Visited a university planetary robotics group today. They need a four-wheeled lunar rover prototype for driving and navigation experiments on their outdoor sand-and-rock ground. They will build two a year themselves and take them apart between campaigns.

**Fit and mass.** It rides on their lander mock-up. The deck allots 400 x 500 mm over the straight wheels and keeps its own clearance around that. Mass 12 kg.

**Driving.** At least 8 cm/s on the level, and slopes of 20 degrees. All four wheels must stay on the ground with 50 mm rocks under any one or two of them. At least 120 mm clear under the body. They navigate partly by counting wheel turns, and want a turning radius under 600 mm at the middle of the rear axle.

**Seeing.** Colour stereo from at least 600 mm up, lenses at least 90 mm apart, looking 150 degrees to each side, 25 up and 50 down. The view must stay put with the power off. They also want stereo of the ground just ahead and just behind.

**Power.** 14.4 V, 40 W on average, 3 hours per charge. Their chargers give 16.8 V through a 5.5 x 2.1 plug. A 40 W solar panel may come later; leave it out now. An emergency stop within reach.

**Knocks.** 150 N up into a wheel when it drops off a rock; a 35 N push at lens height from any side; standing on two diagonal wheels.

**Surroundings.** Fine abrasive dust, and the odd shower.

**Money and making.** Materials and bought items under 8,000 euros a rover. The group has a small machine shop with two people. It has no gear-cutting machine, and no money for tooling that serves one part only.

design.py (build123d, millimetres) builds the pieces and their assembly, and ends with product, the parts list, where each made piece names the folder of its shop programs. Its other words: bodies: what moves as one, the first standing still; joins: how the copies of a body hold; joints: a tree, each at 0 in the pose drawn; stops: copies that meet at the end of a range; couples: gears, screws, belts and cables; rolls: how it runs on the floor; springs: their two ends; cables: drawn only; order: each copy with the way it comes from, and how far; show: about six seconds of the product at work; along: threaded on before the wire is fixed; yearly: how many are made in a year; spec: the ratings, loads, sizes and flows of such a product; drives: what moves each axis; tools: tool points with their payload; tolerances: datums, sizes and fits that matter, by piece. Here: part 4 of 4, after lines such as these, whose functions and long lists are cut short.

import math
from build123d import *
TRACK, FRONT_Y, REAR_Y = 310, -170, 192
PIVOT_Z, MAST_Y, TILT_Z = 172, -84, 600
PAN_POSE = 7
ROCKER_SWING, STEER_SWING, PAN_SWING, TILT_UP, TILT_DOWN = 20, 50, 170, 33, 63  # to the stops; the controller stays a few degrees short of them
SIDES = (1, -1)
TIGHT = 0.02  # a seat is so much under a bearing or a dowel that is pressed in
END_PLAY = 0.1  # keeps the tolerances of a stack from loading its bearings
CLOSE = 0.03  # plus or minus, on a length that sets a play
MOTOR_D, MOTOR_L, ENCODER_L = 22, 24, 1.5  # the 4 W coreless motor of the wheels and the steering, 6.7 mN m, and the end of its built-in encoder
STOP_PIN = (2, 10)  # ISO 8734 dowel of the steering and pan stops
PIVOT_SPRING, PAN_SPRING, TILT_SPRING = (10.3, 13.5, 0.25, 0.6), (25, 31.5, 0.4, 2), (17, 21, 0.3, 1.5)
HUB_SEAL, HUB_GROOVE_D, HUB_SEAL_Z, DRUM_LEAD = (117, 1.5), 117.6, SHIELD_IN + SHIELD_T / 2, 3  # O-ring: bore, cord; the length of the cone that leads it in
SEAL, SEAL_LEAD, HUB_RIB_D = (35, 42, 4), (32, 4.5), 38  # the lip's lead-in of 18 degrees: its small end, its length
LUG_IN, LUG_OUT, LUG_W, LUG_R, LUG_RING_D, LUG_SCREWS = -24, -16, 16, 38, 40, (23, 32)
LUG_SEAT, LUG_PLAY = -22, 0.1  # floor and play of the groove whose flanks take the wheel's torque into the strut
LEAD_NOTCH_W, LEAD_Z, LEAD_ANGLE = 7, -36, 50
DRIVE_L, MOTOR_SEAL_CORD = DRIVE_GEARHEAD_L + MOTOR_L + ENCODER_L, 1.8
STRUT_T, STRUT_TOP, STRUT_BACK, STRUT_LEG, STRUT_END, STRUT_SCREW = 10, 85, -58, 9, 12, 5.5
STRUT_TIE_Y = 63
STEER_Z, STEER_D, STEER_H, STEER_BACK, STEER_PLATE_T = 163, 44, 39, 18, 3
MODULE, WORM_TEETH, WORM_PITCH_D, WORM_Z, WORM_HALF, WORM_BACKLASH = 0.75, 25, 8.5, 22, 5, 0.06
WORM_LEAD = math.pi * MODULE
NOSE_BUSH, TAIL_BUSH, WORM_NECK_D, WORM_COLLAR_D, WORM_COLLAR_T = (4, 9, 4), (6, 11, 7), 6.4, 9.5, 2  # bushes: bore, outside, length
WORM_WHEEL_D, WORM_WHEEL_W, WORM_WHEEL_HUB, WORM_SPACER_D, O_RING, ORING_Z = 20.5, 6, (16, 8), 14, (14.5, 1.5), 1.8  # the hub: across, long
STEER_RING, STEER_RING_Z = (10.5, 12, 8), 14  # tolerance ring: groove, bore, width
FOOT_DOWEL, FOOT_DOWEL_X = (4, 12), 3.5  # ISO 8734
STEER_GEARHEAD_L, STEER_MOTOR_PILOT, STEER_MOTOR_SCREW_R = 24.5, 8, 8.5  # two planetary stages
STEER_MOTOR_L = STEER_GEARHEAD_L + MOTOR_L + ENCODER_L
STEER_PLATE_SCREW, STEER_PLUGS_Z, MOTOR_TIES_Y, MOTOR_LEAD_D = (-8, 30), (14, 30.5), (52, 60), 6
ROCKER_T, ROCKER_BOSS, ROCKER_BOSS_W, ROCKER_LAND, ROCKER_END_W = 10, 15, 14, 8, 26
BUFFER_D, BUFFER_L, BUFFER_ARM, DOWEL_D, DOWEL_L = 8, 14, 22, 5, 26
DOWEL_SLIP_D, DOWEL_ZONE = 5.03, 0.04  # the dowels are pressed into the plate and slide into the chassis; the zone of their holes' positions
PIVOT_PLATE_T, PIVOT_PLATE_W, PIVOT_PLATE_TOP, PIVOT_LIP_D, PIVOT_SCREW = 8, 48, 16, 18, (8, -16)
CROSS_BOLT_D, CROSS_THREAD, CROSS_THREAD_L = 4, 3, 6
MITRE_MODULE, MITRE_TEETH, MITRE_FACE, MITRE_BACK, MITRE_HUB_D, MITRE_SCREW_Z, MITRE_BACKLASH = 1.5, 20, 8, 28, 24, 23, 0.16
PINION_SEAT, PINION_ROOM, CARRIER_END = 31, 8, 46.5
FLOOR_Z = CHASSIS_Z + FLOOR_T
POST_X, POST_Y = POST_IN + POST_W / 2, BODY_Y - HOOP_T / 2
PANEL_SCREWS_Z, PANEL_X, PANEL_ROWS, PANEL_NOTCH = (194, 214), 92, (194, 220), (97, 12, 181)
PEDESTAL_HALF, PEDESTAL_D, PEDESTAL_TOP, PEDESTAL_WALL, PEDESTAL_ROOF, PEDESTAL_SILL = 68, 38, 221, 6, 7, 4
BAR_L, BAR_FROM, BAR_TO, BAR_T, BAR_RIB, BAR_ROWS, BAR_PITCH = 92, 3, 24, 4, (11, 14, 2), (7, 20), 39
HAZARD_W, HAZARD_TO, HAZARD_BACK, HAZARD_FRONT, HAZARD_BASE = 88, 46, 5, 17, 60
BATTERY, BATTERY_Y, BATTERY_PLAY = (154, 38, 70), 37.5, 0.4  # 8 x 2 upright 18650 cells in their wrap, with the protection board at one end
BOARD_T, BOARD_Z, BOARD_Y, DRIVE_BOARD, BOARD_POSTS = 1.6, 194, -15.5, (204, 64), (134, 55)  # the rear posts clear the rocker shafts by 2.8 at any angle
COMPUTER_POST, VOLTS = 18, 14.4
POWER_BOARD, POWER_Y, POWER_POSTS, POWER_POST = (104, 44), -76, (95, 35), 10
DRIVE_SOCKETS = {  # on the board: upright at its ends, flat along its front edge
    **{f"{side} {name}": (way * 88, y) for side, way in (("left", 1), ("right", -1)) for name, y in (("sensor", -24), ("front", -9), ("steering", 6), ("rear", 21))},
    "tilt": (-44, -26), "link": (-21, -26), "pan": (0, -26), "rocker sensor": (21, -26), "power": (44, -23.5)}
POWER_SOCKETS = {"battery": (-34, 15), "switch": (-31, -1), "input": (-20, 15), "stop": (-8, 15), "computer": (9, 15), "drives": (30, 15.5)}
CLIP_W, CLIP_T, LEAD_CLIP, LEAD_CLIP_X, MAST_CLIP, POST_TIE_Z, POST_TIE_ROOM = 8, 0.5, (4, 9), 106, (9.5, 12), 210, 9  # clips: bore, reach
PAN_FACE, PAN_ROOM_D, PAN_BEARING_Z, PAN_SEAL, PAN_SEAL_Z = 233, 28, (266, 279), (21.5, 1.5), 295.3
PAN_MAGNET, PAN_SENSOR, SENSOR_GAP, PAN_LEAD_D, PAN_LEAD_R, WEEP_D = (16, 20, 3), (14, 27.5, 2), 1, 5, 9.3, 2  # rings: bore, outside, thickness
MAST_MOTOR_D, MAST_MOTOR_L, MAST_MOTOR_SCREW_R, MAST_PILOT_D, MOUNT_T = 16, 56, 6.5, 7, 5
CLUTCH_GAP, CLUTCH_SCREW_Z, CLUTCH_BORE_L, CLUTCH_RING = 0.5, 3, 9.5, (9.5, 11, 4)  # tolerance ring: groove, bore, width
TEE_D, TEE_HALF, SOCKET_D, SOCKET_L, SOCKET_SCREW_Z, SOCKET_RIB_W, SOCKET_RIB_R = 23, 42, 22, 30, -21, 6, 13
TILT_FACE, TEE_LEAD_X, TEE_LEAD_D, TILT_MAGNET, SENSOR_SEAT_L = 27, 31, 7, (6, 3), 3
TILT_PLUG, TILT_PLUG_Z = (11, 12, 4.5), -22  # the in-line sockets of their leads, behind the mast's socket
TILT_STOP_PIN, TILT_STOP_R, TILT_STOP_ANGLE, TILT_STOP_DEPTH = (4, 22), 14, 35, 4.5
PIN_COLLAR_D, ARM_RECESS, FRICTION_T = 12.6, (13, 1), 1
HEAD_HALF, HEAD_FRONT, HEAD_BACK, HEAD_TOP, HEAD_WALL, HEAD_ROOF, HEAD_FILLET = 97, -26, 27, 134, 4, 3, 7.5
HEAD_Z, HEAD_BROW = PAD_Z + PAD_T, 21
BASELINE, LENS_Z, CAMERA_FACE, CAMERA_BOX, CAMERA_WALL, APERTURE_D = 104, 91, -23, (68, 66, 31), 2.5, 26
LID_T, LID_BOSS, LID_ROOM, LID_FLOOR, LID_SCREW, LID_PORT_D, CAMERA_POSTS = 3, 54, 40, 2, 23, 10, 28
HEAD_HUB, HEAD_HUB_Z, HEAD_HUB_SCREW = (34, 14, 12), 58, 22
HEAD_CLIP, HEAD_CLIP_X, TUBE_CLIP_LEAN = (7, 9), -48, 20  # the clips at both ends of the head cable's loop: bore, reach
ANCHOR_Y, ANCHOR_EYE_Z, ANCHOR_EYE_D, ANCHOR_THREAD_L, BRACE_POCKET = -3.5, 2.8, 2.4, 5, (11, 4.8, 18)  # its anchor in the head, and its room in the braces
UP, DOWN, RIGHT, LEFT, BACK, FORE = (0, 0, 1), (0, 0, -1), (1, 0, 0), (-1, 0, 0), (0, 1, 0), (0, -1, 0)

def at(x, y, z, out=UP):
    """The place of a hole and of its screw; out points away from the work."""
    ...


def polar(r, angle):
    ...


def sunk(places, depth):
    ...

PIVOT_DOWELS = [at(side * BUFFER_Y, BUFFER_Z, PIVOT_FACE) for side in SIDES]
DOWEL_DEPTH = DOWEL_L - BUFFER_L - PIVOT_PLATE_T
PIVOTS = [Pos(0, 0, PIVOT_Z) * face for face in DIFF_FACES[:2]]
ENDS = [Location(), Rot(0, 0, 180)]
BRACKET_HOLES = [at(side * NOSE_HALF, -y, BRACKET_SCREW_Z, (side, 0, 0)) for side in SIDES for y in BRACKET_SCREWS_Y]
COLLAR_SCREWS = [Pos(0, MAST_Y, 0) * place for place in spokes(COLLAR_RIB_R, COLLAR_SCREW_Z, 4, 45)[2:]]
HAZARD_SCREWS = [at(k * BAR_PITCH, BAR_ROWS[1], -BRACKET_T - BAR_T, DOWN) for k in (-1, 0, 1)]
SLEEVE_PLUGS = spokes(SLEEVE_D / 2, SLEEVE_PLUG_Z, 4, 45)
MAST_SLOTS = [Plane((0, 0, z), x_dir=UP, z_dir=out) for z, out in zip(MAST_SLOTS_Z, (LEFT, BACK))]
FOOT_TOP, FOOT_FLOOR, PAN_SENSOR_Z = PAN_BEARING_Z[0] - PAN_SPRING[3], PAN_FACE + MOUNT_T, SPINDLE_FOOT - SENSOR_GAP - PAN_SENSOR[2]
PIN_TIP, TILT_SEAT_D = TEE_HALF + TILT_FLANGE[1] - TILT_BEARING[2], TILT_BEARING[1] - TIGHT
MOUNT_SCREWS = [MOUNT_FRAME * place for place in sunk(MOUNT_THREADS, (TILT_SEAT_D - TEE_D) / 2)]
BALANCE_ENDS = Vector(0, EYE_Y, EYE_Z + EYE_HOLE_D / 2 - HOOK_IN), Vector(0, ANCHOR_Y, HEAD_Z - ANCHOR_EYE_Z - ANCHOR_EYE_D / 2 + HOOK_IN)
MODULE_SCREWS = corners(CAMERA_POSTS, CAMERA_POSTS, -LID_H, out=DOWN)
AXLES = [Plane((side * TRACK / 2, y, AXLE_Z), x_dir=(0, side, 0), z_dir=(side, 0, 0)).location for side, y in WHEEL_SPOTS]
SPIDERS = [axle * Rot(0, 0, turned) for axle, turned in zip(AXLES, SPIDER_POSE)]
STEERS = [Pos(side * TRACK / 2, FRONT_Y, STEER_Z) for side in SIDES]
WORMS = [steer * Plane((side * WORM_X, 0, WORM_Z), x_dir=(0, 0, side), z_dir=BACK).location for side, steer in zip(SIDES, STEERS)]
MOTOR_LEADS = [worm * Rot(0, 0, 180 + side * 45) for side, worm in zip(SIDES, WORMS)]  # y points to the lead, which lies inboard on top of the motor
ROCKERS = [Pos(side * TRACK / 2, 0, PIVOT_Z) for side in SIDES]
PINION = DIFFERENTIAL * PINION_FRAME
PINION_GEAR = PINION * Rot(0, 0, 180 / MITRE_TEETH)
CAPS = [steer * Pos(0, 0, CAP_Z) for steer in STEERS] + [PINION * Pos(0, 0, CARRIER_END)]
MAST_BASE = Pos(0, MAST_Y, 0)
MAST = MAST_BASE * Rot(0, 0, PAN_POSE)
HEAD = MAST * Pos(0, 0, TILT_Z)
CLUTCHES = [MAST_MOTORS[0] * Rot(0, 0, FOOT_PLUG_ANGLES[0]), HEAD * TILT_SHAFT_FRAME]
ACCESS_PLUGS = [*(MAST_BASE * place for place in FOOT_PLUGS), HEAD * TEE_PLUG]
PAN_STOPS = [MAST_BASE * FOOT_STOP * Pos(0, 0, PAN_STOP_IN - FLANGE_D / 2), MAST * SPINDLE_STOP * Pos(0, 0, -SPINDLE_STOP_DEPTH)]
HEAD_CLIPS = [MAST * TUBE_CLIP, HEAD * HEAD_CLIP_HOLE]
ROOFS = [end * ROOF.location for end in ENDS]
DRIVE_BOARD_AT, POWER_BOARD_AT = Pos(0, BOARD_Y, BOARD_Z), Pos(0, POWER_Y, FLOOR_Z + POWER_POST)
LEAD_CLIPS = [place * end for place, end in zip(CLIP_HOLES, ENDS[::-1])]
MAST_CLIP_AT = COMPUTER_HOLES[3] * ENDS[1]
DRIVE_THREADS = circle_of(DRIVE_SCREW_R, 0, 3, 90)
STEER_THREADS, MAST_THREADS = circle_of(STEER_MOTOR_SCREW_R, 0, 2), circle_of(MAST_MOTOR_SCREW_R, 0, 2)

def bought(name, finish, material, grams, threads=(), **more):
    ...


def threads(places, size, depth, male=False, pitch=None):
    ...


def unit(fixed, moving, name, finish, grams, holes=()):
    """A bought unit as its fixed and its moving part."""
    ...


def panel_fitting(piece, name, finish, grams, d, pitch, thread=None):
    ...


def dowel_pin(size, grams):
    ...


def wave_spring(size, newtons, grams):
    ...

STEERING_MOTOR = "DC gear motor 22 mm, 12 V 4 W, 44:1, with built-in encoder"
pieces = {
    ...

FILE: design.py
    **unit("Tilt bearing", "Tilt bearing ring", "flanged ball bearing F6800-2RS, 10 x 19 x 5", "steel", (4, 2)),
    **unit("Wheel bearing", "Wheel bearing ring", "sealed ball bearing 61806-2RS, 30 x 42 x 7", "steel", (17, 9)),
    **unit("Gear bearing", "Gear bearing ring", "flanged ball bearing F6801-2RS, 12 x 21 x 5", "steel", (4.5, 2.5)),
    **unit("Drive gearmotor", "Drive shaft", "DC gear motor 22 mm, 12 V 4 W, 401:1, with built-in encoder", "black paint", (138, 3.5), threads(DRIVE_THREADS, 2.5, 6)),
    **unit("Steering gearmotor", "Steering shaft", STEERING_MOTOR, "black paint", (108, 1), threads(STEER_THREADS, 2, 6)),
    "Steering encoder": bought(STEERING_MOTOR, "steel", "steel", 2),
    **unit("Mast gearmotor", "Mast motor shaft", "DC gear motor 16 mm, 12 V 4 W, 850:1", "steel", (66, 1.8), threads(MAST_THREADS, 2, 6)),
    "Wheel seal": bought("rotary shaft lip seal {} x {} x {}, PTFE lip".format(*SEAL), "black rubber", "rubber FKM", 4),
    "Wheel circlip": bought("constant-section retaining ring for a DIN 471 groove, 30 x 1.5", "blackened steel", "spring steel", 3, flexible=True),
    "Pan circlip": bought("constant-section retaining ring for a DIN 471 groove, 20 x 1.2", "blackened steel", "spring steel", 1.5, flexible=True),
    **{name: {"bought": f"ORING {bore}x{cord}", "material": "rubber FKM"} for name, (bore, cord) in (
        ("O-ring", O_RING), ("Motor seal", (MOTOR_D, MOTOR_SEAL_CORD)), ("Hub seal", HUB_SEAL), ("Pan seal", PAN_SEAL))},
    "Worm wheel": bought(f"stock throated worm wheel with hub, CuSn12, module {MODULE}, {WORM_TEETH} teeth, plain bore {STEER_RING[1]} H7", "bronze", "phosphor bronze", 15),
    "Steering tolerance ring": bought("tolerance ring {} x {} x {}, slips at 2.8 N m".format(*STEER_RING), "stainless steel", "stainless spring steel 301", 0.6, flexible=True),
    "Tolerance ring": bought("tolerance ring {} x {} x {}, slips at 1.15 N m".format(*CLUTCH_RING), "stainless steel", "stainless spring steel 301", 0.3, flexible=True),
    "Pivot spring": wave_spring(PIVOT_SPRING, 30, 0.1), "Pan spring": wave_spring(PAN_SPRING, 80, 0.9), "Tilt spring": wave_spring(TILT_SPRING, 45, 0.3),
    "Friction washer": bought("friction washer {} x {} x {}, bonded lining".format(*TILT_SPRING[:2], FRICTION_T), "black plastic", "phenolic laminate", 0.2),
    "Steering stop": dowel_pin(STOP_PIN, 0.25), "Pan stop": dowel_pin(STOP_PIN, 0.25), "Tilt stop": dowel_pin(TILT_STOP_PIN, 2.2), "Foot dowel": dowel_pin(FOOT_DOWEL, 1.2),
    "Tilt magnet": {"bought": "MAGNET {}x{}".format(*TILT_MAGNET)},  # magnetised across, as the ring is
    "Pan magnet": bought("ring magnet {} x {} x {}, two poles".format(*PAN_MAGNET), "steel", "steel", 2.5),
    "Pan sensor": bought("magnetic absolute angle sensor, ring 14 x 27.5, 3.3 V, analogue output", "green plastic", "FR4", 2),
    "Tilt lead socket": bought("in-line sockets 1.25 mm, 2 and 3 ways, on a self-adhesive base", "white plastic", "PA6", 0.6),
    **dict.fromkeys(["Lead seal", "Foot seal"], bought("neutral-cure silicone sealant", "black rubber", "silicone", 0.1)),
    "Gear key": bought("parallel key DIN 6885 B 3 x 3 x 14", "steel", "steel C45", 1),
    "Mitre gear": bought("steel mitre gear, module 1.5, 20 teeth, bore 10, keyway timed to the middle of a tooth within 0.5 deg", "blackened steel", "steel C45", 50, threads([at(0, MITRE_HUB_D / 2, MITRE_SCREW_Z, BACK)], 4, 7)),
    "Magnet screw": bought("position magnet on an M4 x 8 stud", "steel", "steel", 3, threads([at(0, 0, 0)], 4, 8, True)),
    "Angle sensor": bought("magnetic absolute angle sensor, 16 mm, 3.3 V, analogue output", "green plastic", "FR4", 1.5),
    "Cross bolt": bought("shoulder screw 4 x 30, thread M3", "steel", "steel", 4, threads([at(0, 0, END_PLAY - 2 * ROCKER_BOSS)], CROSS_THREAD, CROSS_THREAD_L + END_PLAY, True)),
    "Cross nut": {"bought": f"ISO10511 M{CROSS_THREAD}"},
    "Dowel": dowel_pin((DOWEL_D, DOWEL_L), 4),
    "Buffer": bought(f"polyurethane buffer sleeve {BUFFER_D} x {BUFFER_L}, 90 Shore A", "black rubber", "TPU", 0.5),
    "Battery": bought("lithium-ion battery pack 4S4P 18650, 14.4 V 10 Ah, with protection board and its thermistor", "black plastic", "PVC", 860),
    "Strap washer": {"bought": "ISO7089 M3", "finish": "stainless steel"},
    "Grommet": bought(f"split rubber grommet for a {TEE_LEAD_D} mm hole", "black rubber", "rubber CR", 0.2),
    "Slot grommet": bought("self-adhesive grommet edging for a 2 mm wall", "white plastic", "rubber EPDM", 0.2),
    "Foam pad": bought("self-adhesive foam pad 20 x 20 x 4", "black rubber", "foam", 0.4),
    "Radio": bought("radio modem 2.4 GHz, 5 V 1.5 W", "black paint", "aluminium", 30),
    "Computer": bought("single-board computer with heat sink, camera inputs, RS-485 port and inertial sensor, 5 V 8 W", "black plastic", "FR4", 170),
    "Camera hub": bought("two-port camera hub, 5 V 0.3 W", "black plastic", "ABS", 14),
    "Head camera": bought("colour board camera with M12 lens and hood, 5 V 1 W", "black plastic", "ABS", 45, threads(sunk(MODULE_SCREWS, LID_FLOOR), 2, 5)),
    "Hazard camera": bought("stereo camera, 60 mm baseline, 5 V 1.5 W", "black plastic", "aluminium", 85, threads(sunk(HAZARD_SCREWS, BAR_T), 2.5, 6.5)),
    "Window": bought("neutral density window 30 x 2", "black glass", "glass", 3.5),
    "Board standoff": bought("hexagon standoff M3 x 42, tapped both ends", "steel", "steel", 8, threads([at(0, 0, BOARD_Z - FLOOR_Z), at(0, 0, 0, DOWN)], 3, 8)),
    "Power standoff": bought("hexagon standoff M3 x 10, tapped through", "steel", "steel", 1.6, threads([at(0, 0, POWER_POST)], 3, POWER_POST)),
    "Computer standoff": bought("hexagon standoff M3 x 18, with stud", "steel", "steel", 3.5, threads([at(0, 0, COMPUTER_POST)], 3, 8) + threads([at(0, 0, 0)], 3, 6, True)),
    "Isolating switch": bought("snap-in rocker switch 19 x 13, 24 V 16 A", "black plastic", "PA6", 5),
    **panel_fitting("Stop button", "latching stop button, normally closed, 24 V 1 A", "#c0281e plastic", 5, 7, 0.75),
    **panel_fitting("Input socket", "panel socket 5.5 x 2.1, 24 V 5 A, for a 16.8 V charger", "steel", 4, 8, 1),
    **panel_fitting("Antenna", "stub antenna 2.4 GHz on an SMA bulkhead socket", "black plastic", 7, 6.35, 0.706, "1/4-36 UNS"),
    **{name: bought(f"cable tie 2.5 x {length}", "white plastic", "PA6", 0.3, flexible=True) for name, length in (("Strut tie", 80), ("Motor tie", 100), ("Rocker tie", 100), ("Post tie", 80))},
    "Lead clip": bought("lined P-clip for a 4 mm cable, M3", "stainless steel", "stainless steel 304", 1),
    "Head cable clip": bought("lined P-clip for a 7 mm cable, M3", "stainless steel", "stainless steel 304", 1.2),
    "Spring anchor": bought("spring anchor M3 x 5, with eye", "stainless steel", "stainless steel 303", 0.6, threads([at(0, 0, 0)], 3, ANCHOR_THREAD_L, True)),
    "Mast cable clip": bought("lined P-clip for a 9.5 mm bundle, M3", "stainless steel", "stainless steel 304", 1.5),
}


def of(piece, index=0, count=1):
    """The names of one unit's copies of a piece."""
    return [f"{piece}-{index * count + k + 1}" for k in range(count)]


def some(piece, first, last):
    return [f"{piece}-{k}" for k in range(first, last + 1)]


def rings(bearing, number):
    return [f"{bearing}-{number}", f"{bearing} ring-{number}"]


def way(place, direction=UP):
    """A direction of that place, in the product's frame."""
    return [round(v, 6) for v in (place * Pos(direction)).position - place.position]


def put(copies, direction=None, travel=30, **more):
    return {"put": [copies] if isinstance(copies, str) else copies, **({"from": list(direction), "travel": travel} if direction else {}), **more}


def group(name, steps, direction, travel):
    return [{"group": name, "steps": steps}, put("@" + name, direction, travel)]


def each(copies, places, travel=15):
    """Screws that go in along their own axes."""
    return [put(copy, way(place), travel) for copy, place in zip(copies, places)]


LEFT_RIGHT, CORNER = ("left", "right"), ("left front", "right front", "left rear", "right rear")


def wheel_copies(i):
    return [*(f"{piece}-{i + 1}" for piece in ("Wheel", "Wheel hub", "Hub seal", "Wheel spider", "Drive bush", "Drive slider", "Drive dog", "Dog screw", "Wheel seal", "Wheel spacer", "Drive shaft")),
            *of("Spider screw", i, 6), *of("Wheel bearing", i, 2)]


def leg_copies(i):
    return [*(f"{piece}-{i + 1}" for piece in ("Motor sleeve", "Drive gearmotor", "Motor seal", "Strut", "Strut tie", "Wheel circlip", "Wheel inner spacer")),
            *of("Wheel bearing ring", i, 2), *of("Drive screw", i, 3), *of("Lug screw", i, 2)]


def rocker_copies(i):
    name, n = LEFT_RIGHT[i].capitalize(), i + 1
    return [*(f"{piece}-{n}" for piece in ("Rocker", "Rocker shaft", "Pivot spacer", "Pivot spring", "Cross bolt", "Cross nut", "Mitre gear", "Gear key", "Gear screw", "Gear bearing ring",
                                           "Bond screw", "Rocker tie", "Lower bearing", "Pivot bearing", "Worm nose bush", "Worm tail bush", "Steering gearmotor",
                                           "Steering encoder", "Plate screw", "Sensor cap", "Angle sensor", "Lead seal")),
            f"{name} steering housing-1", f"{name} motor plate-1", f"Pivot bearing ring-{n + 2}", *of("Cap screw", i, 3), *leg_copies(i + 2),
            *(copy for piece in ("Foot screw", "Foot dowel", "Tail screw", "Steering motor screw", "Motor tie", "Housing plug") for copy in of(piece, i, 2))]


def clutch_copies(n):
    return [f"{piece}-{n}" for piece in ("Mast motor shaft", "Clutch pin", "Clutch screw", "Tolerance ring")]


bodies = {
    "frame": ["Chassis-1"],
    **{f"{side} rocker": rocker_copies(i) for i, side in enumerate(LEFT_RIGHT)},
    "pinion": ["Pinion shaft-1", "Mitre gear-3", "Gear screw-3", "Magnet screw-3", *some("Pivot bearing ring", 5, 6)],
    **{f"{side} leg": [*(f"{piece}-{i + 1}" for piece in ("Steering spindle", "O-ring", "Lower bearing ring", "Pivot bearing ring", "Worm wheel", "Steering tolerance ring", "Magnet screw")),
                       *of("Worm wheel spacer", i, 2), *of("Fork screw", i, 2), *of("Steering stop", i, 2), *leg_copies(i)] for i, side in enumerate(LEFT_RIGHT)},
    **{f"{side} worm": [f"{piece}-{i + 1}" for piece in ("Worm", "Steering shaft")] for i, side in enumerate(LEFT_RIGHT)},
    **{f"{corner} wheel": wheel_copies(i) for i, corner in enumerate(CORNER)},
    "mast": ["Pan spindle-1", "Pan inner spacer-1", "Pan circlip-1", "Pan seal-1", "Pan magnet-1", "Pan stop-2", *clutch_copies(1), "Mast tube-1", "Mast tee-1", "Tilt motor mount-1",
             "Mast gearmotor-2", "Sensor seat-1", "Angle sensor-4", "Access plug-3", "Grommet-1", "Tilt lead socket-1", "Socket screw-1", *some("Mast motor screw", 3, 4),
             "Head cable clip-1", "Mast clip screw-1", "Balance spring-1",
             *(copy for piece in ("Pan bearing ring", "Mast screw", "Mast plug", "Mount screw", "Tilt bearing", "Slot grommet") for copy in of(piece, 0, 2))],
    "head": ["Head frame-1", "Camera hub-1", *clutch_copies(2), "Tilt pin-1", "Tilt magnet-1", "Tilt stop-1", "Spring anchor-1", "Head cable clip-2", "Clip screw-3", *of("Hub screw", 0, 2), *of("Camera screw", 0, 24),
             *(copy for piece in ("Tilt bearing ring", "Friction washer", "Tilt spring", "Yoke arm", "Yoke brace", "Camera housing", "Window", "Camera lid", "Head camera") for copy in of(piece, 0, 2)),
             *(copy for piece in ("Brace screw", "Pad screw", "Module screw", "Lid screw") for copy in of(piece, 0, 8))],
}


def hinge(name, on, moves, place, swing=None, **more):
    return {"name": name, "type": "hinge", "on": on, "moves": moves, "at": list(place.position), "axis": way(place), **({"range": list(swing)} if swing else {}), **more}


ACROSS = Plane((0, 0, 0), z_dir=RIGHT).location
joints = [
    *(hinge(f"{side} rocker", "frame", f"{side} rocker", place * ACROSS, (-ROCKER_SWING, ROCKER_SWING), lifted=True, holds_by="load") for side, place in zip(LEFT_RIGHT, ROCKERS)),
    hinge("pinion", "frame", "pinion", PINION * Pos(0, 0, PINION_SEAT)),
    *(hinge(f"{side} steering", f"{side} rocker", f"{side} leg", place, (-STEER_SWING, STEER_SWING)) for side, place in zip(LEFT_RIGHT, STEERS)),
    *(hinge(f"{side} worm", f"{side} rocker", f"{side} worm", place) for side, place in zip(LEFT_RIGHT, WORMS)),
    *(hinge(f"{corner} wheel", carrier, f"{corner} wheel", Pos(axle.position) * ACROSS)
      for corner, carrier, axle in zip(CORNER, ("left leg", "right leg", "left rocker", "right rocker"), AXLES)),
    hinge("pan", "frame", "mast", MAST * Pos(0, 0, PAN_BEARING_Z[1]), (-PAN_SWING - PAN_POSE, PAN_SWING - PAN_POSE)),
    # The balance spring leaves about 0.2 N m of the head's 0.6. The two friction washers (0.3 N m together) hold that at every angle without power, and keep the head still in the gearhead's play.
    # The drive needs 0.5 N m on level ground, and 0.7 on a slope of 20 degrees.
    # Each washer rubs on the hardened flange of a bearing's standing ring, so its spring's force goes into the tee and not through the balls.
    hinge("tilt", "mast", "head", HEAD * ACROSS, (-TILT_UP, TILT_DOWN), holds_by=["Friction washer-1", "Tilt bearing-1"]),
]


def wheel_module(i):
    n, out, inward = i + 1, way(AXLES[i]), way(AXLES[i], DOWN)
    hub_steps = [put(f"Wheel hub-{n}"), put(f"Hub seal-{n}", inward, 10), put(f"Wheel seal-{n}", inward), put(rings("Wheel bearing", 2 * n - 1), out),
                 put([f"Wheel spacer-{n}", f"Wheel inner spacer-{n}"], out), put(rings("Wheel bearing", 2 * n), out)]
    return [put(f"Motor sleeve-{n}"), put([f"Drive gearmotor-{n}", f"Drive shaft-{n}"], inward, 70), put(of("Drive screw", i, 3), out, 10), put(f"Motor seal-{n}", inward, 15),
            put(f"Strut-{n}", inward, 20), put(of("Lug screw", i, 2), out, 20), *group(f"hub {n}", hub_steps, out, 45), put(f"Wheel circlip-{n}", out, 15),
            put(f"Drive dog-{n}", out, 10), put(f"Dog screw-{n}", way(SPIDERS[i], RIGHT), 8), put(f"Drive slider-{n}", out, 10), put(f"Wheel-{n}", out, 80),
            *group(f"spider {n}", [put(f"Wheel spider-{n}"), put(f"Drive bush-{n}", inward, 20)], out, 40),
            put(of("Spider screw", i, 6), out, 20), put(f"Strut tie-{n}", in_place="tied")]


def sensor_cap(i):
    return [put(f"Magnet screw-{i + 1}", way(CAPS[i]), 20), put(f"Lead seal-{i + 1}", in_place="poured"),
            *group(f"cap {i + 1}", [put(f"Sensor cap-{i + 1}"), put(f"Angle sensor-{i + 1}", way(CAPS[i], DOWN), 10)], way(CAPS[i]), 15),
            put(of("Cap screw", i, 3), way(CAPS[i]), 10)]


def steering_unit(i):
    name, n = LEFT_RIGHT[i].capitalize(), i + 1
    motor = [put(f"{name} motor plate-1"), put([f"Steering gearmotor-{n}", f"Steering encoder-{n}", f"Steering shaft-{n}"], BACK, 15), put(of("Steering motor screw", i, 2), FORE, 10)]
    return [put(f"{name} steering housing-1"), put(rings("Lower bearing", n), UP, 40), put(f"Worm nose bush-{n}", BACK, 35), put(of("Foot dowel", i, 2), BACK, 10),
            *group(f"spindle {n}", [put(f"Steering spindle-{n}"), put(f"O-ring-{n}", UP, 35), put(of("Steering stop", i, 2), UP, 10)], DOWN, 40),
            put(f"Worm wheel spacer-{2 * n - 1}", UP, 35), put(f"Steering tolerance ring-{n}", UP, 30), put(f"Worm wheel-{n}", UP, 35), put(f"Worm wheel spacer-{2 * n}", UP, 15),
            put(rings("Pivot bearing", n), UP, 15), *sensor_cap(i),
            put(f"Worm-{n}", BACK, 32, lead=WORM_LEAD, at=list(WORMS[i].position)), put(f"Worm tail bush-{n}", BACK, 10),
            *group(f"steering motor {n}", motor, BACK, 15), put(f"Plate screw-{n}", BACK, 12), put(of("Housing plug", i, 2), (SIDES[i], 0, 0), 15),
            put(of("Motor tie", i, 2), in_place="tied")]


def rocker_side(i):
    n, out = i + 1, (SIDES[i], 0, 0)
    arm_steps = [put(f"Rocker-{n}"), *group(f"steering {n}", steering_unit(i), FORE, 60), put(of("Foot screw", i, 2), BACK, 18),
                 *group(f"wheel {n}", wheel_module(i), DOWN, 30), put(of("Fork screw", i, 2), BACK, 20),
                 *group(f"wheel {n + 2}", wheel_module(i + 2), BACK, 30), put(of("Tail screw", i, 2), BACK, 20),
                 put(f"Bond screw-{n}", out, 12), put(f"Rocker tie-{n}", in_place="tied")]
    return [put(f"Pivot spacer-{n}", out, 20), put(f"Pivot spring-{n}", out, 15), *group(f"rocker {n}", arm_steps, out, 40), put(f"Cross bolt-{n}", UP, 40), put(f"Cross nut-{n}", DOWN, 10)]


def side_shaft(i):
    """Built on the bench, and set into the differential's housing with its keyway up: a tooth then points at the pinion, and the two rockers lie parallel."""
    n, out, inward = i + 1, (SIDES[i], 0, 0), (-SIDES[i], 0, 0)
    steps = [put(f"Differential cover-{n}"), put(rings("Gear bearing", n), inward, 10), put(f"Rocker shaft-{n}", out, 40), put(f"Gear key-{n}", UP, 10),
             put(f"Mitre gear-{n}", inward, 30), put(f"Gear screw-{n}", UP, 15)]
    return [*group(f"side shaft {n}", steps, out, 35), put(of("Cover screw", i, 4), out, 12)]


def rocker_pivot(i):
    n, out, inward = i + 1, (SIDES[i], 0, 0), (-SIDES[i], 0, 0)
    return [*group(f"pivot {n}", [put(f"Pivot plate-{n}"), put(rings("Pivot bearing", n + 2), inward, 10)], out, 30),
            put(of("Dowel", i, 2), out, 20), put(of("Pivot screw", i, 2), out, 18), put(of("Buffer", i, 2), out, 18)]


def hazard_bracket(i):
    n, above, below = i + 1, way(ROOFS[i]), way(ROOFS[i], DOWN)
    camera = [put(f"Camera bar-{n}"), put(f"Hazard camera-{n}", above, 25), put(of("Hazard camera screw", i, 3), below, 12)]
    steps = [put(f"Camera bracket-{n}"), *group(f"hazard camera {n}", camera, way(ROOFS[i], BACK), 50), put(of("Bar screw", i, 3), above, 10)]
    return [*group(f"bracket {n}", steps, UP, 40), *each(of("Bracket screw", i, 4), [ENDS[i] * place for place in BRACKET_HOLES], 12)]


def head_camera(i):
    n, ahead, behind = i + 1, way(HEAD, FORE), way(HEAD, BACK)
    steps = [put(f"Camera lid-{n}"), put(f"Head camera-{n}", ahead, 20), put(of("Module screw", i, 4), behind, 10),
             *group(f"housing {n}", [put(f"Camera housing-{n}"), put(f"Window-{n}", behind, 40)], ahead, 40), put(of("Camera screw", i, 12), ahead, 10)]
    return [*group(f"camera {n}", steps, ahead, 55), put(of("Lid screw", i, 4), behind, 14)]


def clutch(n, direction):
    """Its screw is started here, and tightened through an access hole once the pin is on the gearmotor's shaft."""
    place = CLUTCHES[n - 1]
    return group(f"clutch {n}", [put(f"Clutch pin-{n}"), put(f"Tolerance ring-{n}", way(place), 10), put(f"Clutch screw-{n}", way(place, RIGHT), 8)], direction, 12)


def friction(n, inward):
    return [put(f"Tilt spring-{n}", inward, 22), put(f"Friction washer-{n}", inward, 22)]


TO_LEFT, TO_RIGHT = way(HEAD, RIGHT), way(HEAD, LEFT)
pinion_steps = [put("Pinion shaft-1"), put("Mitre gear-3", BACK, 40), put("Gear screw-3", way(PINION_GEAR, BACK), 12)]
carrier_steps = [put("Pinion carrier-1"), put(rings("Pivot bearing", 5), FORE, 20), put(rings("Pivot bearing", 6), FORE, 15), *group("pinion", pinion_steps, BACK, 25),
                 *sensor_cap(2), put("Centre block-1", BACK, 20)]
differential_steps = [put("Differential housing-1"), *group("carrier", carrier_steps, FORE, 45), put(of("Carrier screw", 0, 4), FORE, 22), *side_shaft(0), *side_shaft(1)]
panel_steps = [put("Rear panel-1"), put("Isolating switch-1", BACK, 20),
               *(step for piece in ("Stop button", "Input socket", "Antenna") for step in (put(f"{piece}-1", BACK, 20), put(f"{piece} nut-1", FORE, 20)))]
foot_steps = [put("Mast foot-1"), put(["Mast gearmotor-1", "Mast motor shaft-1"], DOWN, 55), put(some("Mast motor screw", 1, 2), UP, 35), put("Foot seal-1", in_place="poured"),
              put("Pan sensor-1", UP, 20), put("Pan stop-1", way(PAN_STOPS[0]), 20)]
pan_steps = [put("Pan sleeve-1"), put(rings("Pan bearing", 2), DOWN, 30), *group("pan spindle", [put("Pan spindle-1"), put("Pan seal-1", DOWN, 50)], UP, 50),
             put(["Pan spacer-1", "Pan inner spacer-1"], DOWN, 30), put(rings("Pan bearing", 1), DOWN, 25), put("Pan circlip-1", DOWN, 18), put("Pan spring-1", DOWN, 18),
             put("Pan stop-2", way(PAN_STOPS[1]), 10), put("Pan magnet-1", DOWN, 8), *clutch(1, DOWN), *each(of("Sleeve plug", 0, 4), SLEEVE_PLUGS)]
tilt_motor_steps = [put("Tilt motor mount-1"), put(["Mast gearmotor-2", "Mast motor shaft-2"], TO_LEFT, 15), put(some("Mast motor screw", 3, 4), TO_RIGHT, 12)]
tee_steps = [put("Mast tee-1"), *group("tilt motor", tilt_motor_steps, TO_RIGHT, 80), *each(of("Mount screw", 0, 2), [HEAD * place for place in MOUNT_SCREWS], 10),
             *group("tilt sensor", [put("Sensor seat-1"), put("Angle sensor-4", TO_RIGHT, 8)], TO_LEFT, 12), put(["Grommet-1", "Tilt lead socket-1"], way(HEAD, BACK), 10),
             put(rings("Tilt bearing", 1), TO_LEFT, 10), put(rings("Tilt bearing", 2), TO_RIGHT, 10),
             *group("left arm", [put("Yoke arm-1"), put("Tilt pin-1", TO_RIGHT, 10), put("Tilt magnet-1", TO_RIGHT, 8), *friction(1, TO_RIGHT)], TO_LEFT, 12),
             *group("right arm", [put("Yoke arm-2"), *clutch(2, TO_LEFT), put("Tilt stop-1", TO_LEFT, 10), *friction(2, TO_LEFT)], TO_RIGHT, 20), put("Access plug-3", way(HEAD, BACK), 8),
             put("Yoke brace-1", way(HEAD, FORE), 20), put(some("Brace screw", 3, 4), TO_LEFT, 14), put(some("Brace screw", 5, 6), TO_RIGHT, 14),
             *group("head frame", [put("Head frame-1"), put("Spring anchor-1", DOWN, 8)], UP, 20), put(of("Pad screw", 0, 8), UP, 12), put("Balance spring-1", way(HEAD, BACK), 30),
             put("Yoke brace-2", way(HEAD, BACK), 20), put(some("Brace screw", 1, 2), TO_LEFT, 14), put(some("Brace screw", 7, 8), TO_RIGHT, 14), *head_camera(0), *head_camera(1),
             put("Camera hub-1", way(HEAD, BACK), 15), put(of("Hub screw", 0, 2), way(HEAD, BACK), 10)]
# The body stays open until every lead is plugged in: the clips, the computer over the sockets, the ties and the cover come last.
order = [
    put("Chassis-1"), *group("differential", differential_steps, UP, 50), put(some("Floor screw", 1, 4), DOWN, 12), *rocker_pivot(0), *rocker_pivot(1),
    put(of("Board standoff", 0, 4) + of("Power standoff", 0, 4), UP, 20), put(some("Floor screw", 5, 12), DOWN, 12),
    put("Battery-1", UP, 45), *group("strap", [put("Battery strap-1"), put(of("Foam pad", 0, 2), DOWN, 10)], UP, 75),
    put("Radio-1", UP, 40), put(of("Strap washer", 0, 2), UP, 10), put(some("Unit screw", 1, 4), UP, 10), put("Power board-1", UP, 30), put(some("Unit screw", 5, 8), UP, 10),
    put(of("Rear post", 0, 2), UP, 75), put(some("Rail screw", 3, 4), DOWN, 30), *group("rear panel", panel_steps, BACK, 25), put(some("Skin screw", 9, 12), BACK, 8),
    put("Drive board-1", UP, 30), put(of("Computer standoff", 0, 4), UP, 10),
    put("Pedestal-1", UP, 75), put("Body hoop-1", UP, 75), put(some("Rail screw", 1, 2) + some("Rail screw", 5, 8), DOWN, 30), put(of("Roof screw", 0, 2), UP, 8),
    *group("mast foot", foot_steps, UP, 60), *each(of("Collar screw", 0, 2), COLLAR_SCREWS),
    *group("pan unit", pan_steps, UP, 30), put(of("Flange screw", 0, 4), UP, 12), *each(of("Access plug", 0, 2), ACCESS_PLUGS, 8),
    *group("mast tube", [put("Mast tube-1"), put("Mast plug-1", DOWN, 30), put("Mast plug-2", UP, 30)], UP, 35), put(of("Mast screw", 0, 2), way(MAST, BACK), 15),
    *each(of("Slot grommet", 0, 2), [MAST * slot.location for slot in MAST_SLOTS]),
    *group("head", tee_steps, UP, 25), put("Socket screw-1", way(HEAD, FORE), 15),
    put(of("Head cable clip", 0, 2), way(HEAD, BACK), 15), put(["Mast clip screw-1", "Clip screw-3"], way(HEAD, BACK), 10),
    put("Pedestal panel-1", FORE, 10), put(some("Skin screw", 13, 16), FORE, 8), *hazard_bracket(0), *hazard_bracket(1), *rocker_side(0), *rocker_side(1),
    put(of("Lead clip", 0, 2), path=[[0, -8, 0], [0, 0, 90]]), put(of("Clip screw", 0, 2), UP, 90),
    put("Computer-1", UP, 30), put("Mast cable clip-1", UP, 15), put(of("Computer screw", 0, 4), UP, 30), put(of("Post tie", 0, 2), in_place="tied"),
    put("Body cover-1", path=[[0, 0, 14], [0, 6, 0], [0, 0, 65]]), put(some("Skin screw", 1, 4), RIGHT, 8), put(some("Skin screw", 5, 8), LEFT, 8),
]

STEERING_HOUSINGS = ("Left steering housing-1", "Right steering housing-1")
joins = [
    *(join for n in range(1, 5) for join in ([f"Drive bush-{n}", f"Wheel spider-{n}", "press"], [f"Wheel seal-{n}", f"Wheel hub-{n}", "press"],
                                             [f"Wheel circlip-{n}", f"Motor sleeve-{n}", "snap"], [f"Strut tie-{n}", f"Strut-{n}", "tie"],
                                             [f"Dowel-{n}", f"Pivot plate-{(n + 1) // 2}", "press"], [f"Buffer-{n}", f"Dowel-{n}", "press"],
                                             [f"Motor tie-{n}", f"Steering gearmotor-{(n + 1) // 2}", "tie"])),
    *([bearing, f"Wheel hub-{i + 1}", "press"] for i in range(4) for bearing in of("Wheel bearing", i, 2)),
    *([pin, f"Steering spindle-{i + 1}", "press"] for i in range(2) for pin in of("Steering stop", i, 2)),
    *([f"Steering tolerance ring-{n}", f"{piece}-{n}", "press"] for n in (1, 2) for piece in ("Steering spindle", "Worm wheel")),
    *([pin, housing, "press"] for i, housing in enumerate(STEERING_HOUSINGS) for pin in of("Foot dowel", i, 2)),
    *([f"Worm {end} bush-{n}", housing, "press"] for end in ("nose", "tail") for n, housing in enumerate(STEERING_HOUSINGS, 1)),
    *([f"Angle sensor-{n}", holder, "glue"] for n, holder in enumerate((*of("Sensor cap", 0, 3), "Sensor seat-1"), 1)),
    *(join for n in (1, 2) for join in ([f"Rocker tie-{n}", f"Rocker-{n}", "tie"], [f"Gear bearing-{n}", f"Differential cover-{n}", "press"],
                                        [f"Pan bearing-{n}", "Pan sleeve-1", "press"], [f"Mast plug-{n}", "Mast tube-1", "glue"],
                                        [f"Tilt bearing-{n}", "Mast tee-1", "press"], [f"Window-{n}", f"Camera housing-{n}", "glue"])),
    *([f"Tolerance ring-{n}", piece, "press"] for n, driven in ((1, "Pan spindle-1"), (2, "Yoke arm-2")) for piece in (f"Clutch pin-{n}", driven)),
    ["Pan stop-1", "Mast foot-1", "press"], ["Pan stop-2", "Pan spindle-1", "press"], ["Pan sensor-1", "Mast foot-1", "glue"], ["Pan magnet-1", "Pan spindle-1", "glue"],
    ["Tilt stop-1", "Yoke arm-2", "press"], ["Tilt pin-1", "Yoke arm-1", "press"], ["Tilt magnet-1", "Tilt pin-1", "glue"], ["Sensor seat-1", "Mast tee-1", "press"],
    ["Tilt lead socket-1", "Mast tee-1", "glue"], ["Foot seal-1", "Mast foot-1", "glue"],
    *([f"Slot grommet-{n}", "Mast tube-1", "glue"] for n in (1, 2)), ["Grommet-1", "Mast tee-1", "press"],
    *(join for n in (1, 2) for join in ([f"Foam pad-{n}", "Battery strap-1", "glue"], [f"Post tie-{n}", "Body hoop-1", "tie"])),
    *([f"Lead seal-{n}", face, "glue"] for n, housing in enumerate((*STEERING_HOUSINGS, "Pinion carrier-1"), 1) for face in (housing, f"Sensor cap-{n}")),
    # The grease and access plugs are held by thread sealant, and come out with a key
    *([plug, "Pan sleeve-1", "glue"] for plug in of("Sleeve plug", 0, 4)),
    *([f"Access plug-{n}", wall, "glue"] for n, wall in enumerate(("Mast foot-1", "Mast foot-1", "Mast tee-1"), 1)),
    *([plug, housing, "glue"] for i, housing in enumerate(STEERING_HOUSINGS) for plug in of("Housing plug", i, 2)),
    ["Pan circlip-1", "Pan spindle-1", "snap"], ["Isolating switch-1", "Rear panel-1", "snap"],
]


def cable(d, finish, *runs):
    """Each run is a body with the points that the cable passes on it; its direction at a point follows the neighbours."""
    marks = [(body, Vector(point)) for body, *points in runs for point in points]
    through = []
    for k, (body, point) in enumerate(marks):
        legs = [b[1] - a[1] for a, b in zip(marks[max(k - 1, 0):k + 1], marks[max(k - 1, 0) + 1:k + 2])]
        heading = sum((leg / leg.length ** 2 for leg in legs), Vector())
        through.append([body, [round(v, 2) for v in point], [round(v, 3) for v in heading.normalized()]])
    return {"d": d, "finish": finish, "through": through}


def on(place, *points):
    return [(place * Pos(point)).position for point in points]


def flipped(side, *points):
    return [(side * x, y, z) for x, y, z in points]


def upright(board, spot, rise=12):
    return on(board, (*spot, BOARD_T), (*spot, BOARD_T + rise))


def flat_plug(name):
    x, y = DRIVE_SOCKETS[name]
    return on(DRIVE_BOARD_AT, (x, y, BOARD_T + 2.5), (x, y - 9, BOARD_T + 2.5))


def down_the_strut(i):
    """From the strut's tie to the gearmotor's socket."""
    beside = STRUT_BACK - 3.3
    entry = [(*polar(r, LEAD_ANGLE), LEAD_Z) for r in (21, MOTOR_D / 2)]
    return on(AXLES[i], (0, STRUT_TIE_Y + 10, beside), (1, STRUT_TIE_Y, beside), (12, 47, -59), (21, 34, -48), *entry)


WRAP, WIRE, RED = "white plastic", "black rubber", "#c0281e plastic"


def wrapped(d, inside, *outside):
    """A lead that has a spiral wrap from where it leaves the body."""
    lead = cable(d, WIRE, ("frame", *inside), *outside)
    return [lead, {"d": d + 2, "finish": WRAP, "through": lead["through"][len(inside):]}]


def side_cables(i):
    """The front leads are tied to the hoop's post and the rear one is clipped to the floor; beyond that each has slack for the rocker and the steering at their ends together."""
    side, name = SIDES[i], LEFT_RIGHT[i]
    plug = lambda socket, rise: upright(DRIVE_BOARD_AT, DRIVE_SOCKETS[f"{name} {socket}"], rise)
    tied = lambda x, y=0: flipped(side, (x, y - POST_Y, POST_TIE_Z + 4), (x, y - POST_Y, POST_TIE_Z - 6))
    down, forward = flipped(side, (100, -57, 189), (98, -70, 176)), flipped(side, (95, -84, 173), (100, -104, 179), (113, -121, 186))
    slack = flipped(side, (103, -53, 187), (97, -54, 165), (82, -54, 157), (68, -54, 166), (68, -58, 181), (75, -71, 187))
    along_motor = on(MOTOR_LEADS[i], *((0, (MOTOR_D + MOTOR_LEAD_D) / 2, y) for y in MOTOR_TIES_Y), (0, MOTOR_D / 2 + 2, STEER_BACK + STEER_PLATE_T + STEER_MOTOR_L))
    clipped = on(LEAD_CLIPS[i], *((LEAD_CLIP[1], -end * side * CLIP_W / 2, LEAD_CLIP[0] / 2 + CLIP_T) for end in (-1, 1)))
    return [
        *wrapped(4, [*plug("front", 8), *flipped(side, (90, -27, 220), (97, -40, 228), (104, -50, 223)), *tied(105.5), *slack],
                 ("frame", *flipped(side, (82, -89, 179), (87, -107, 180), (92, -130, 188))), (f"{name} leg", *flipped(side, (94, -153, 180)), *down_the_strut(i))),
        *wrapped(4, [*plug("steering", 12), *flipped(side, (89, -16, 221), (91, -35, 226), (98, -49, 223)), *tied(101), *down], ("frame", *forward),
                 (f"{name} rocker", *flipped(side, (130, -134, 188), (147, -136, 192)), *along_motor)),
        cable(1.5, WIRE, ("frame", *plug("sensor", 16), *flipped(side, (92, -44, 220), (99, -49, 221)), *tied(103.2, 2), *down, *forward),
              (f"{name} rocker", *flipped(side, (136, -135, 186), (150, -138, 195)), *on(STEERS[i], (0, 24, 35), (0, 14, 35), (0, 6, 35.2)))),
        *wrapped(4, [*plug("rear", 8), *flipped(side, (94, 9, 213), (107, 14, 213), (115, 15, 200), (109, 9, 179), (97, 23, 156)), *clipped],
                 ("frame", *flipped(side, (95, 55, 162), (93, 64, 172), (92, 83, 183), (102, 99, 183), (123, 108, 173))),
                 (f"{name} rocker", *flipped(side, (139, 116, 162), (146, 138, 157), (135, 167, 170), (111, 183, 176), (96, 191, 162)), *down_the_strut(i + 2))),
    ]

in_clip = lambda y, z: on(MAST_CLIP_AT, (MAST_CLIP[1], y, CLIP_T + z))
ARCH = [(-80, -65, 227), (-87, -76, 240), (-94, -79, 266), (-89, -82, 306), (-70, -84, 337)]
IN_MAST = on(MAST, (-38, 0, 354), (-14, 0, 365), (-2, 0, 385), (0, 0, 402), (0, 0, 460), (0, 0, 502), (0, 3, 518), (0, 8.5, 529))
in_head_clip = lambda place, way_in: on(place, *((HEAD_CLIP[1], end * way_in * CLIP_W / 2, HEAD_CLIP[0] / 2 + CLIP_T) for end in SIDES))
HEAD_LOOP = [(15, 25, -14), (10, 43, -3), (-5, 58, 2), (-24, 68, 5), (-46, 73, 9), (-66, 70, 16), (-80, 60, 28), (-81, 46, 43), (-69, 34, 55)]  # 215 between its clips, which leaves slack at both tilt stops
XT30_PIN, VH_PITCH, PLUG_Y = 2.5, 3.96, (TEE_D + TILT_PLUG[2]) / 2
power_plug = lambda name, dx=0, dy=0: upright(POWER_BOARD_AT * Pos(dx, dy, 0), POWER_SOCKETS[name], 12)

# Battery rail: 14.4 V from the pack (20 A; its own board cuts it off when it is empty or hot) through the 10 A fuse and then the isolating switch.
# A charger (16.8 V, 2.5 A, constant current and voltage) joins it between the two, by its own fuse and a diode. The 40 W solar panel is not fitted; it would need a regulator of that kind.
# Motor rail: 14.4 V, 8 A, through a transistor and a relay in series, on 1 mm2 wires and a plug that the pack's does not fit. The stop button or the computer opens both.
# The relay closes first and the transistor then raises the rail slowly, so the contact makes no inrush. Open, the relay shorts the rail through a resistor, which brakes the wheels.
# Auxiliary rail: 14.4 V behind a 1 A fuse, for the stop button's loop and for the drive board's 3.3 V, 0.5 A: its controller, encoders and sensors stay on through a stop.
# Logic rail: 5 V, 5 A, from the power board for the computer, cameras and radio (3 A in all); it shuts off before the pack is empty.
# Drive board, one 3.6 A bridge each, pulsed down to 12 V and limited to the motor's peak current: four wheel motors (0.8 A, which is 3 N m at the wheel) with their encoders by the strut cables;
# two steering motors (0.6 A) with their encoders by the steering cables; pan and tilt motors (0.4 A) with their angle sensors by their own leads.
# Its analogue inputs read the five absolute angles (both steerings, rocker, pan, tilt), the battery's voltage and the motor rail's.
# Computer: both hazard cameras by their leads, the head cameras by the mast cable and the hub, the radio, and the RS-485 link to the drive board.
cables = [
    *side_cables(0), *side_cables(1),
    cable(7, WRAP, ("frame", (-61, -15, 221), (-73, -25, 222), *in_clip(-4, 6), *in_clip(4, 6), *ARCH),
          ("mast", *IN_MAST, *on(MAST, (1, 12.3, 539), (3.6, 13.2, 548)), *in_head_clip(HEAD_CLIPS[0], 1), *on(HEAD, *HEAD_LOOP[:3])),
          ("head", *on(HEAD, *HEAD_LOOP[-4:]), *in_head_clip(HEAD_CLIPS[1], 1), *on(HEAD, (-28, 34, HEAD_HUB_Z), (-HEAD_HUB[0] / 2, 34.5, HEAD_HUB_Z)))),
    cable(2.5, WIRE, ("frame", *flat_plug("tilt"), (-54, -57, 202), (-61, -51, 206), (-61, -33, 207), (-70, -26, 207), (-80, -32, 213), *in_clip(-4, 1.4), *in_clip(4, 1.4), *ARCH),
          ("mast", *IN_MAST, *on(HEAD, (-2, 12, -60), (-3, 14, -46), (-1, 14, -35), (0, PLUG_Y, TILT_PLUG_Z - TILT_PLUG[1] / 2)))),
    *(cable(1.2, WIRE, ("mast", *on(HEAD, (3 * k, PLUG_Y, TILT_PLUG_Z + TILT_PLUG[1] / 2), (5 + 3 * k, 17, -9), (17, 24, -3 + k), (28, 21, k), (TEE_LEAD_X, 13, k), (TEE_LEAD_X, 8.5, k), (x, 3, k))))
      for k, x in ((-1, MAST_MOTOR_L - TILT_FACE), (1, PIN_TIP - SENSOR_SEAT_L))),
    *(cable(3, WIRE, ("head", *on(HEAD, (side * 10, 33, 65), (side * 14, 37, 76), (side * 36, 46, 89), (side * 51, 37, 91), (side * 52, 25, 91)))) for side in SIDES),
    cable(2, WIRE, ("frame", *flat_plug("pan"), (-4, -63, 199), (-16, -72, 203), (-26, -84, 200), (-22, -90, 191), (-MAST_MOTOR_D / 2, MAST_Y, 188))),
    cable(1.5, WIRE, ("frame", *flat_plug("pan"), (0, -64, 200), (0, -72, 208), *on(MAST_BASE, *((0, PAN_LEAD_R + 0.7, z) for z in (PEDESTAL_TOP, PAN_FACE, PAN_SENSOR_Z))))),
    cable(1.5, WIRE, ("frame", *flat_plug("rocker sensor"), (15, -60, 196), (5, -55, 193), (0, -46.5, 191.5), (0, -45, 187), (0, -45.2, 179))),
    cable(2.5, WIRE, ("frame", *flat_plug("link"), (-25, -56, 201), (-28, -57, 203), (-36, -52, 211), (-34, -46, 219), (-30, -35.5, 220))),
    *(cable(2, finish, ("frame", *power_plug("drives", dx), (dx + 30, -66, 187), (dx + 32, -79, 189), (dx + 39, -84, 195), (dx + 44, -72, 198), (dx + 44, -60, 198),
                        *on(Pos(dx, 0, 0), *flat_plug("power")[::-1]))) for finish, dx in ((WIRE, -VH_PITCH), (RED, 0), (RED, VH_PITCH))),
    *wrapped(3, power_plug("computer")[:1], ("frame", power_plug("computer")[1], (10, -62, 192), (24, -62, 204), (48, -61, 206), (72, -61, 205), (87, -62, 211), (88, -60, 223),
                                             (78, -51, 228), (65, -39, 227), (58, -31, 222))),
    *(cable(3, finish, ("frame", (dx - 46, BATTERY_Y - BATTERY[1] / 2, 160), (dx - 46, 0, 160), (dx - 45, -20, 164), (dx - 43, -34, 178), (dx - 39, -49, 189), *power_plug("battery", dx)[::-1]))
      for finish, dx in ((RED, -XT30_PIN), (WIRE, XT30_PIN))),
    *(cable(3, RED, ("frame", (1.4 * dx - PANEL_X, 41, 220), (1.4 * dx - PANEL_X, 32, 219), (dx - 89, 22, 205), (dx - 85, 18, 175), (dx - 74, 0, 160), (dx - 60, -20, 162),
                     (dx - 54, -42, 178), (dx - 47, -60, 189), (dx - 37, dx - 73, 188), *power_plug("switch", 0, dx)[::-1])) for dx in (-XT30_PIN, XT30_PIN)),
    cable(3, WIRE, ("frame", (92, 45, 194), (90, 32, 191), (83, 16, 168), (70, -4, 159), (46, -36, 172), (36, -56, 186), (-10, -68, 188), *power_plug("input")[::-1])),
    cable(2, WIRE, ("frame", (92, 42, 220), (88, 30, 216), (80, 22, 185), (74, 0, 162), (50, -36, 168), (38, -56, 182), (2, -66, 184), *power_plug("stop")[::-1])),
    cable(2.5, WIRE, ("frame", (-83, -41, 161), (-83, -46, 166), (-83, -53, 186), (-74, -57, 202), (-61, -52, 210), (-56, -49.6, 216), (-53, -41.5, 220))),
    cable(2, WIRE, ("frame", (-92, -11, 158), (-92, 8, 159), (-92, 22, 173), (-92, 29, 189), (-92, 39, 194), (-92, 49, 194))),
    cable(3, WIRE, ("frame", *on(ROOFS[0], (25, HAZARD_TO, -9), (25, HAZARD_TO + 6, -9)), (32, -114, 172), (42, -108, 159), (54, -92, 157), (55, -66, 160), (55, -56, 180),
                    (60, -54, 193), (65, -52, 205), (61, -49, 216), (53, -41.5, 220))),
    cable(3, WIRE, ("frame", *on(ROOFS[1], (25, HAZARD_TO, -9), (25, HAZARD_TO + 6, -9)), (-34, 108, 172), (-62, 80, 160), (-82, 58, 159), (-83, 40, 168), (-83, 24, 196),
                    (-78, 16, 214), (-68, 5, 219), (-58, 3, 219))),
]


def close_length(seat_at, face_at):
    """A face that is held close to the one that the piece seats on; each is given by a point on it."""
    return {"datums": [list(seat_at)], "features": [{"at": list(face_at), "place": CLOSE}]}


def dowel_holes(places, d):
    return {"features": [{"at": list(place.position), "d": d, "position": DOWEL_ZONE} for place in places]}


NOSE_FACE_R, TAIL_FACE_R, STRUT_FLANK = sum(NOSE_BUSH[:2]) / 4, (TAIL_BUSH[1] + STEER_MOTOR_PILOT) / 4, (sum(LUG_SCREWS) / 2, (LUG_IN + LUG_SEAT) / 2)
tolerances = {
    "Strut": close_length((STRUT_T / 2, *STRUT_FLANK), (-STRUT_T / 2, *STRUT_FLANK)),
    "Worm nose bush": close_length((NOSE_FACE_R, 0, 0), (NOSE_FACE_R, 0, NOSE_BUSH[2])),
    "Worm tail bush": close_length((TAIL_FACE_R, 0, 0), (TAIL_FACE_R, 0, TAIL_BUSH[2])),
    "Pivot plate": dowel_holes(sunk(PIVOT_DOWELS, PIVOT_PLATE_T / 2), DOWEL_D - TIGHT),
    "Chassis": dowel_holes([pivot * place for pivot in PIVOTS for place in sunk(PIVOT_DOWELS, PIVOT_PLATE_T + DOWEL_DEPTH / 2)], DOWEL_SLIP_D),
}

WHEEL_SPEED = 84  # degrees a second: 10 cm/s
product = {
    "name": "Four-wheeled lunar rover prototype",
    "yearly": 2,
    "pieces": pieces,
    "bodies": bodies,
    "joins": joins,
    "joints": joints,
    "stops": [*({"joint": "left rocker", "at": end * ROCKER_SWING, "between": ["Rocker-1", buffer]} for end, buffer in ((-1, "Buffer-1"), (1, "Buffer-2"))),
              *({"joint": f"{side} steering", "at": end * STEER_SWING, "between": [f"Steering stop-{2 * i + 1}", STEERING_HOUSINGS[i]]} for i, side in enumerate(LEFT_RIGHT) for end in SIDES),
              *({"joint": "pan", "at": end * PAN_SWING - PAN_POSE, "between": ["Pan stop-2", "Pan stop-1"]} for end in SIDES),
              *({"joint": "tilt", "at": end, "between": ["Tilt stop-1", head]} for end, head in zip((-TILT_UP, TILT_DOWN), of("Mount screw", 0, 2)))],
    "couples": [{"follows": "pinion", "drive": "left rocker", "ratio": -1, "between": ["Mitre gear-3", "Mitre gear-1"]},
                {"follows": "right rocker", "drive": "pinion", "ratio": 1, "between": ["Mitre gear-2", "Mitre gear-3"]},
                *({"follows": f"{side} worm", "drive": f"{side} steering", "ratio": -way_out * WORM_TEETH, "between": [f"Worm-{n}", f"Worm wheel-{n}"]}
                  for n, side, way_out in zip((1, 2), LEFT_RIGHT, SIDES))],
    "springs": [{"copy": "Balance spring-1", **{end: [body, list(point)] for end, body, point in zip(("from", "to"), ("mast", "head"), on(HEAD, *BALANCE_ENDS))}}],
    "rolls": {"along": list(FORE), "wheels": [[f"{corner} wheel", f"Wheel-{i + 1}"] for i, corner in enumerate(CORNER)]},
    "drives": [
        *({"joint": f"{corner} wheel", "by": [f"Drive gearmotor-{i + 1}", f"Drive shaft-{i + 1}"], "rated": 1.6, "peak": 3, "speed": WHEEL_SPEED} for i, corner in enumerate(CORNER)),
        *({"joint": f"{side} steering", "by": [f"Steering gearmotor-{i + 1}", f"Steering shaft-{i + 1}"], "rated": 1.5, "peak": 2.2, "speed": 30} for i, side in enumerate(LEFT_RIGHT)),
        *({"joint": joint, "by": [f"Mast gearmotor-{n}", f"Mast motor shaft-{n}"], "rated": 0.9, "peak": 1.15, "speed": 30} for n, joint in ((1, "pan"), (2, "tilt")))],
    "tools": [{"on": "Head frame-1", "at": list(on(HEAD, (0, CAMERA_FACE, LENS_Z))[0]), "payload_kg": 0}],
    "cables": cables,
    "order": order,
    "tolerances": tolerances,
    "show": [{"move": {"pan": -60, "tilt": 25}, "seconds": 2}, {"move": {"pan": 0, "tilt": 45, "roll": 200}, "seconds": 2},
             {"move": {"left rocker": 10}, "seconds": 1}, {"move": {"left rocker": 0, "tilt": 10}, "seconds": 1},
             {"move": {"left steering": 45, "right steering": 28, "pan": 45}, "seconds": 1.5}],
    "spec": {"size": [400, 500, None], "grams": 12000, "volts": VOLTS, "watts": 40, "run_hours": 3,
             "loads": [{"joint": "left rocker", "newton_metres": 10},  # on its stop, with the rover on two diagonal wheels
                       {"on": "Head frame-1", "newtons": 35, "way": TO_LEFT, "at": list(on(HEAD, (-HEAD_HALF, HEAD_BROW, LENS_Z))[0])},
                       {"joint": "tilt", "newton_metres": 3.2},  # the same push fore and aft: the clutch slips, and the stop takes it
                       {"on": "Wheel-1", "newtons": 150, "way": list(UP), "at": [TRACK / 2, FRONT_Y, 0]}]},  # a drop off a rock
}
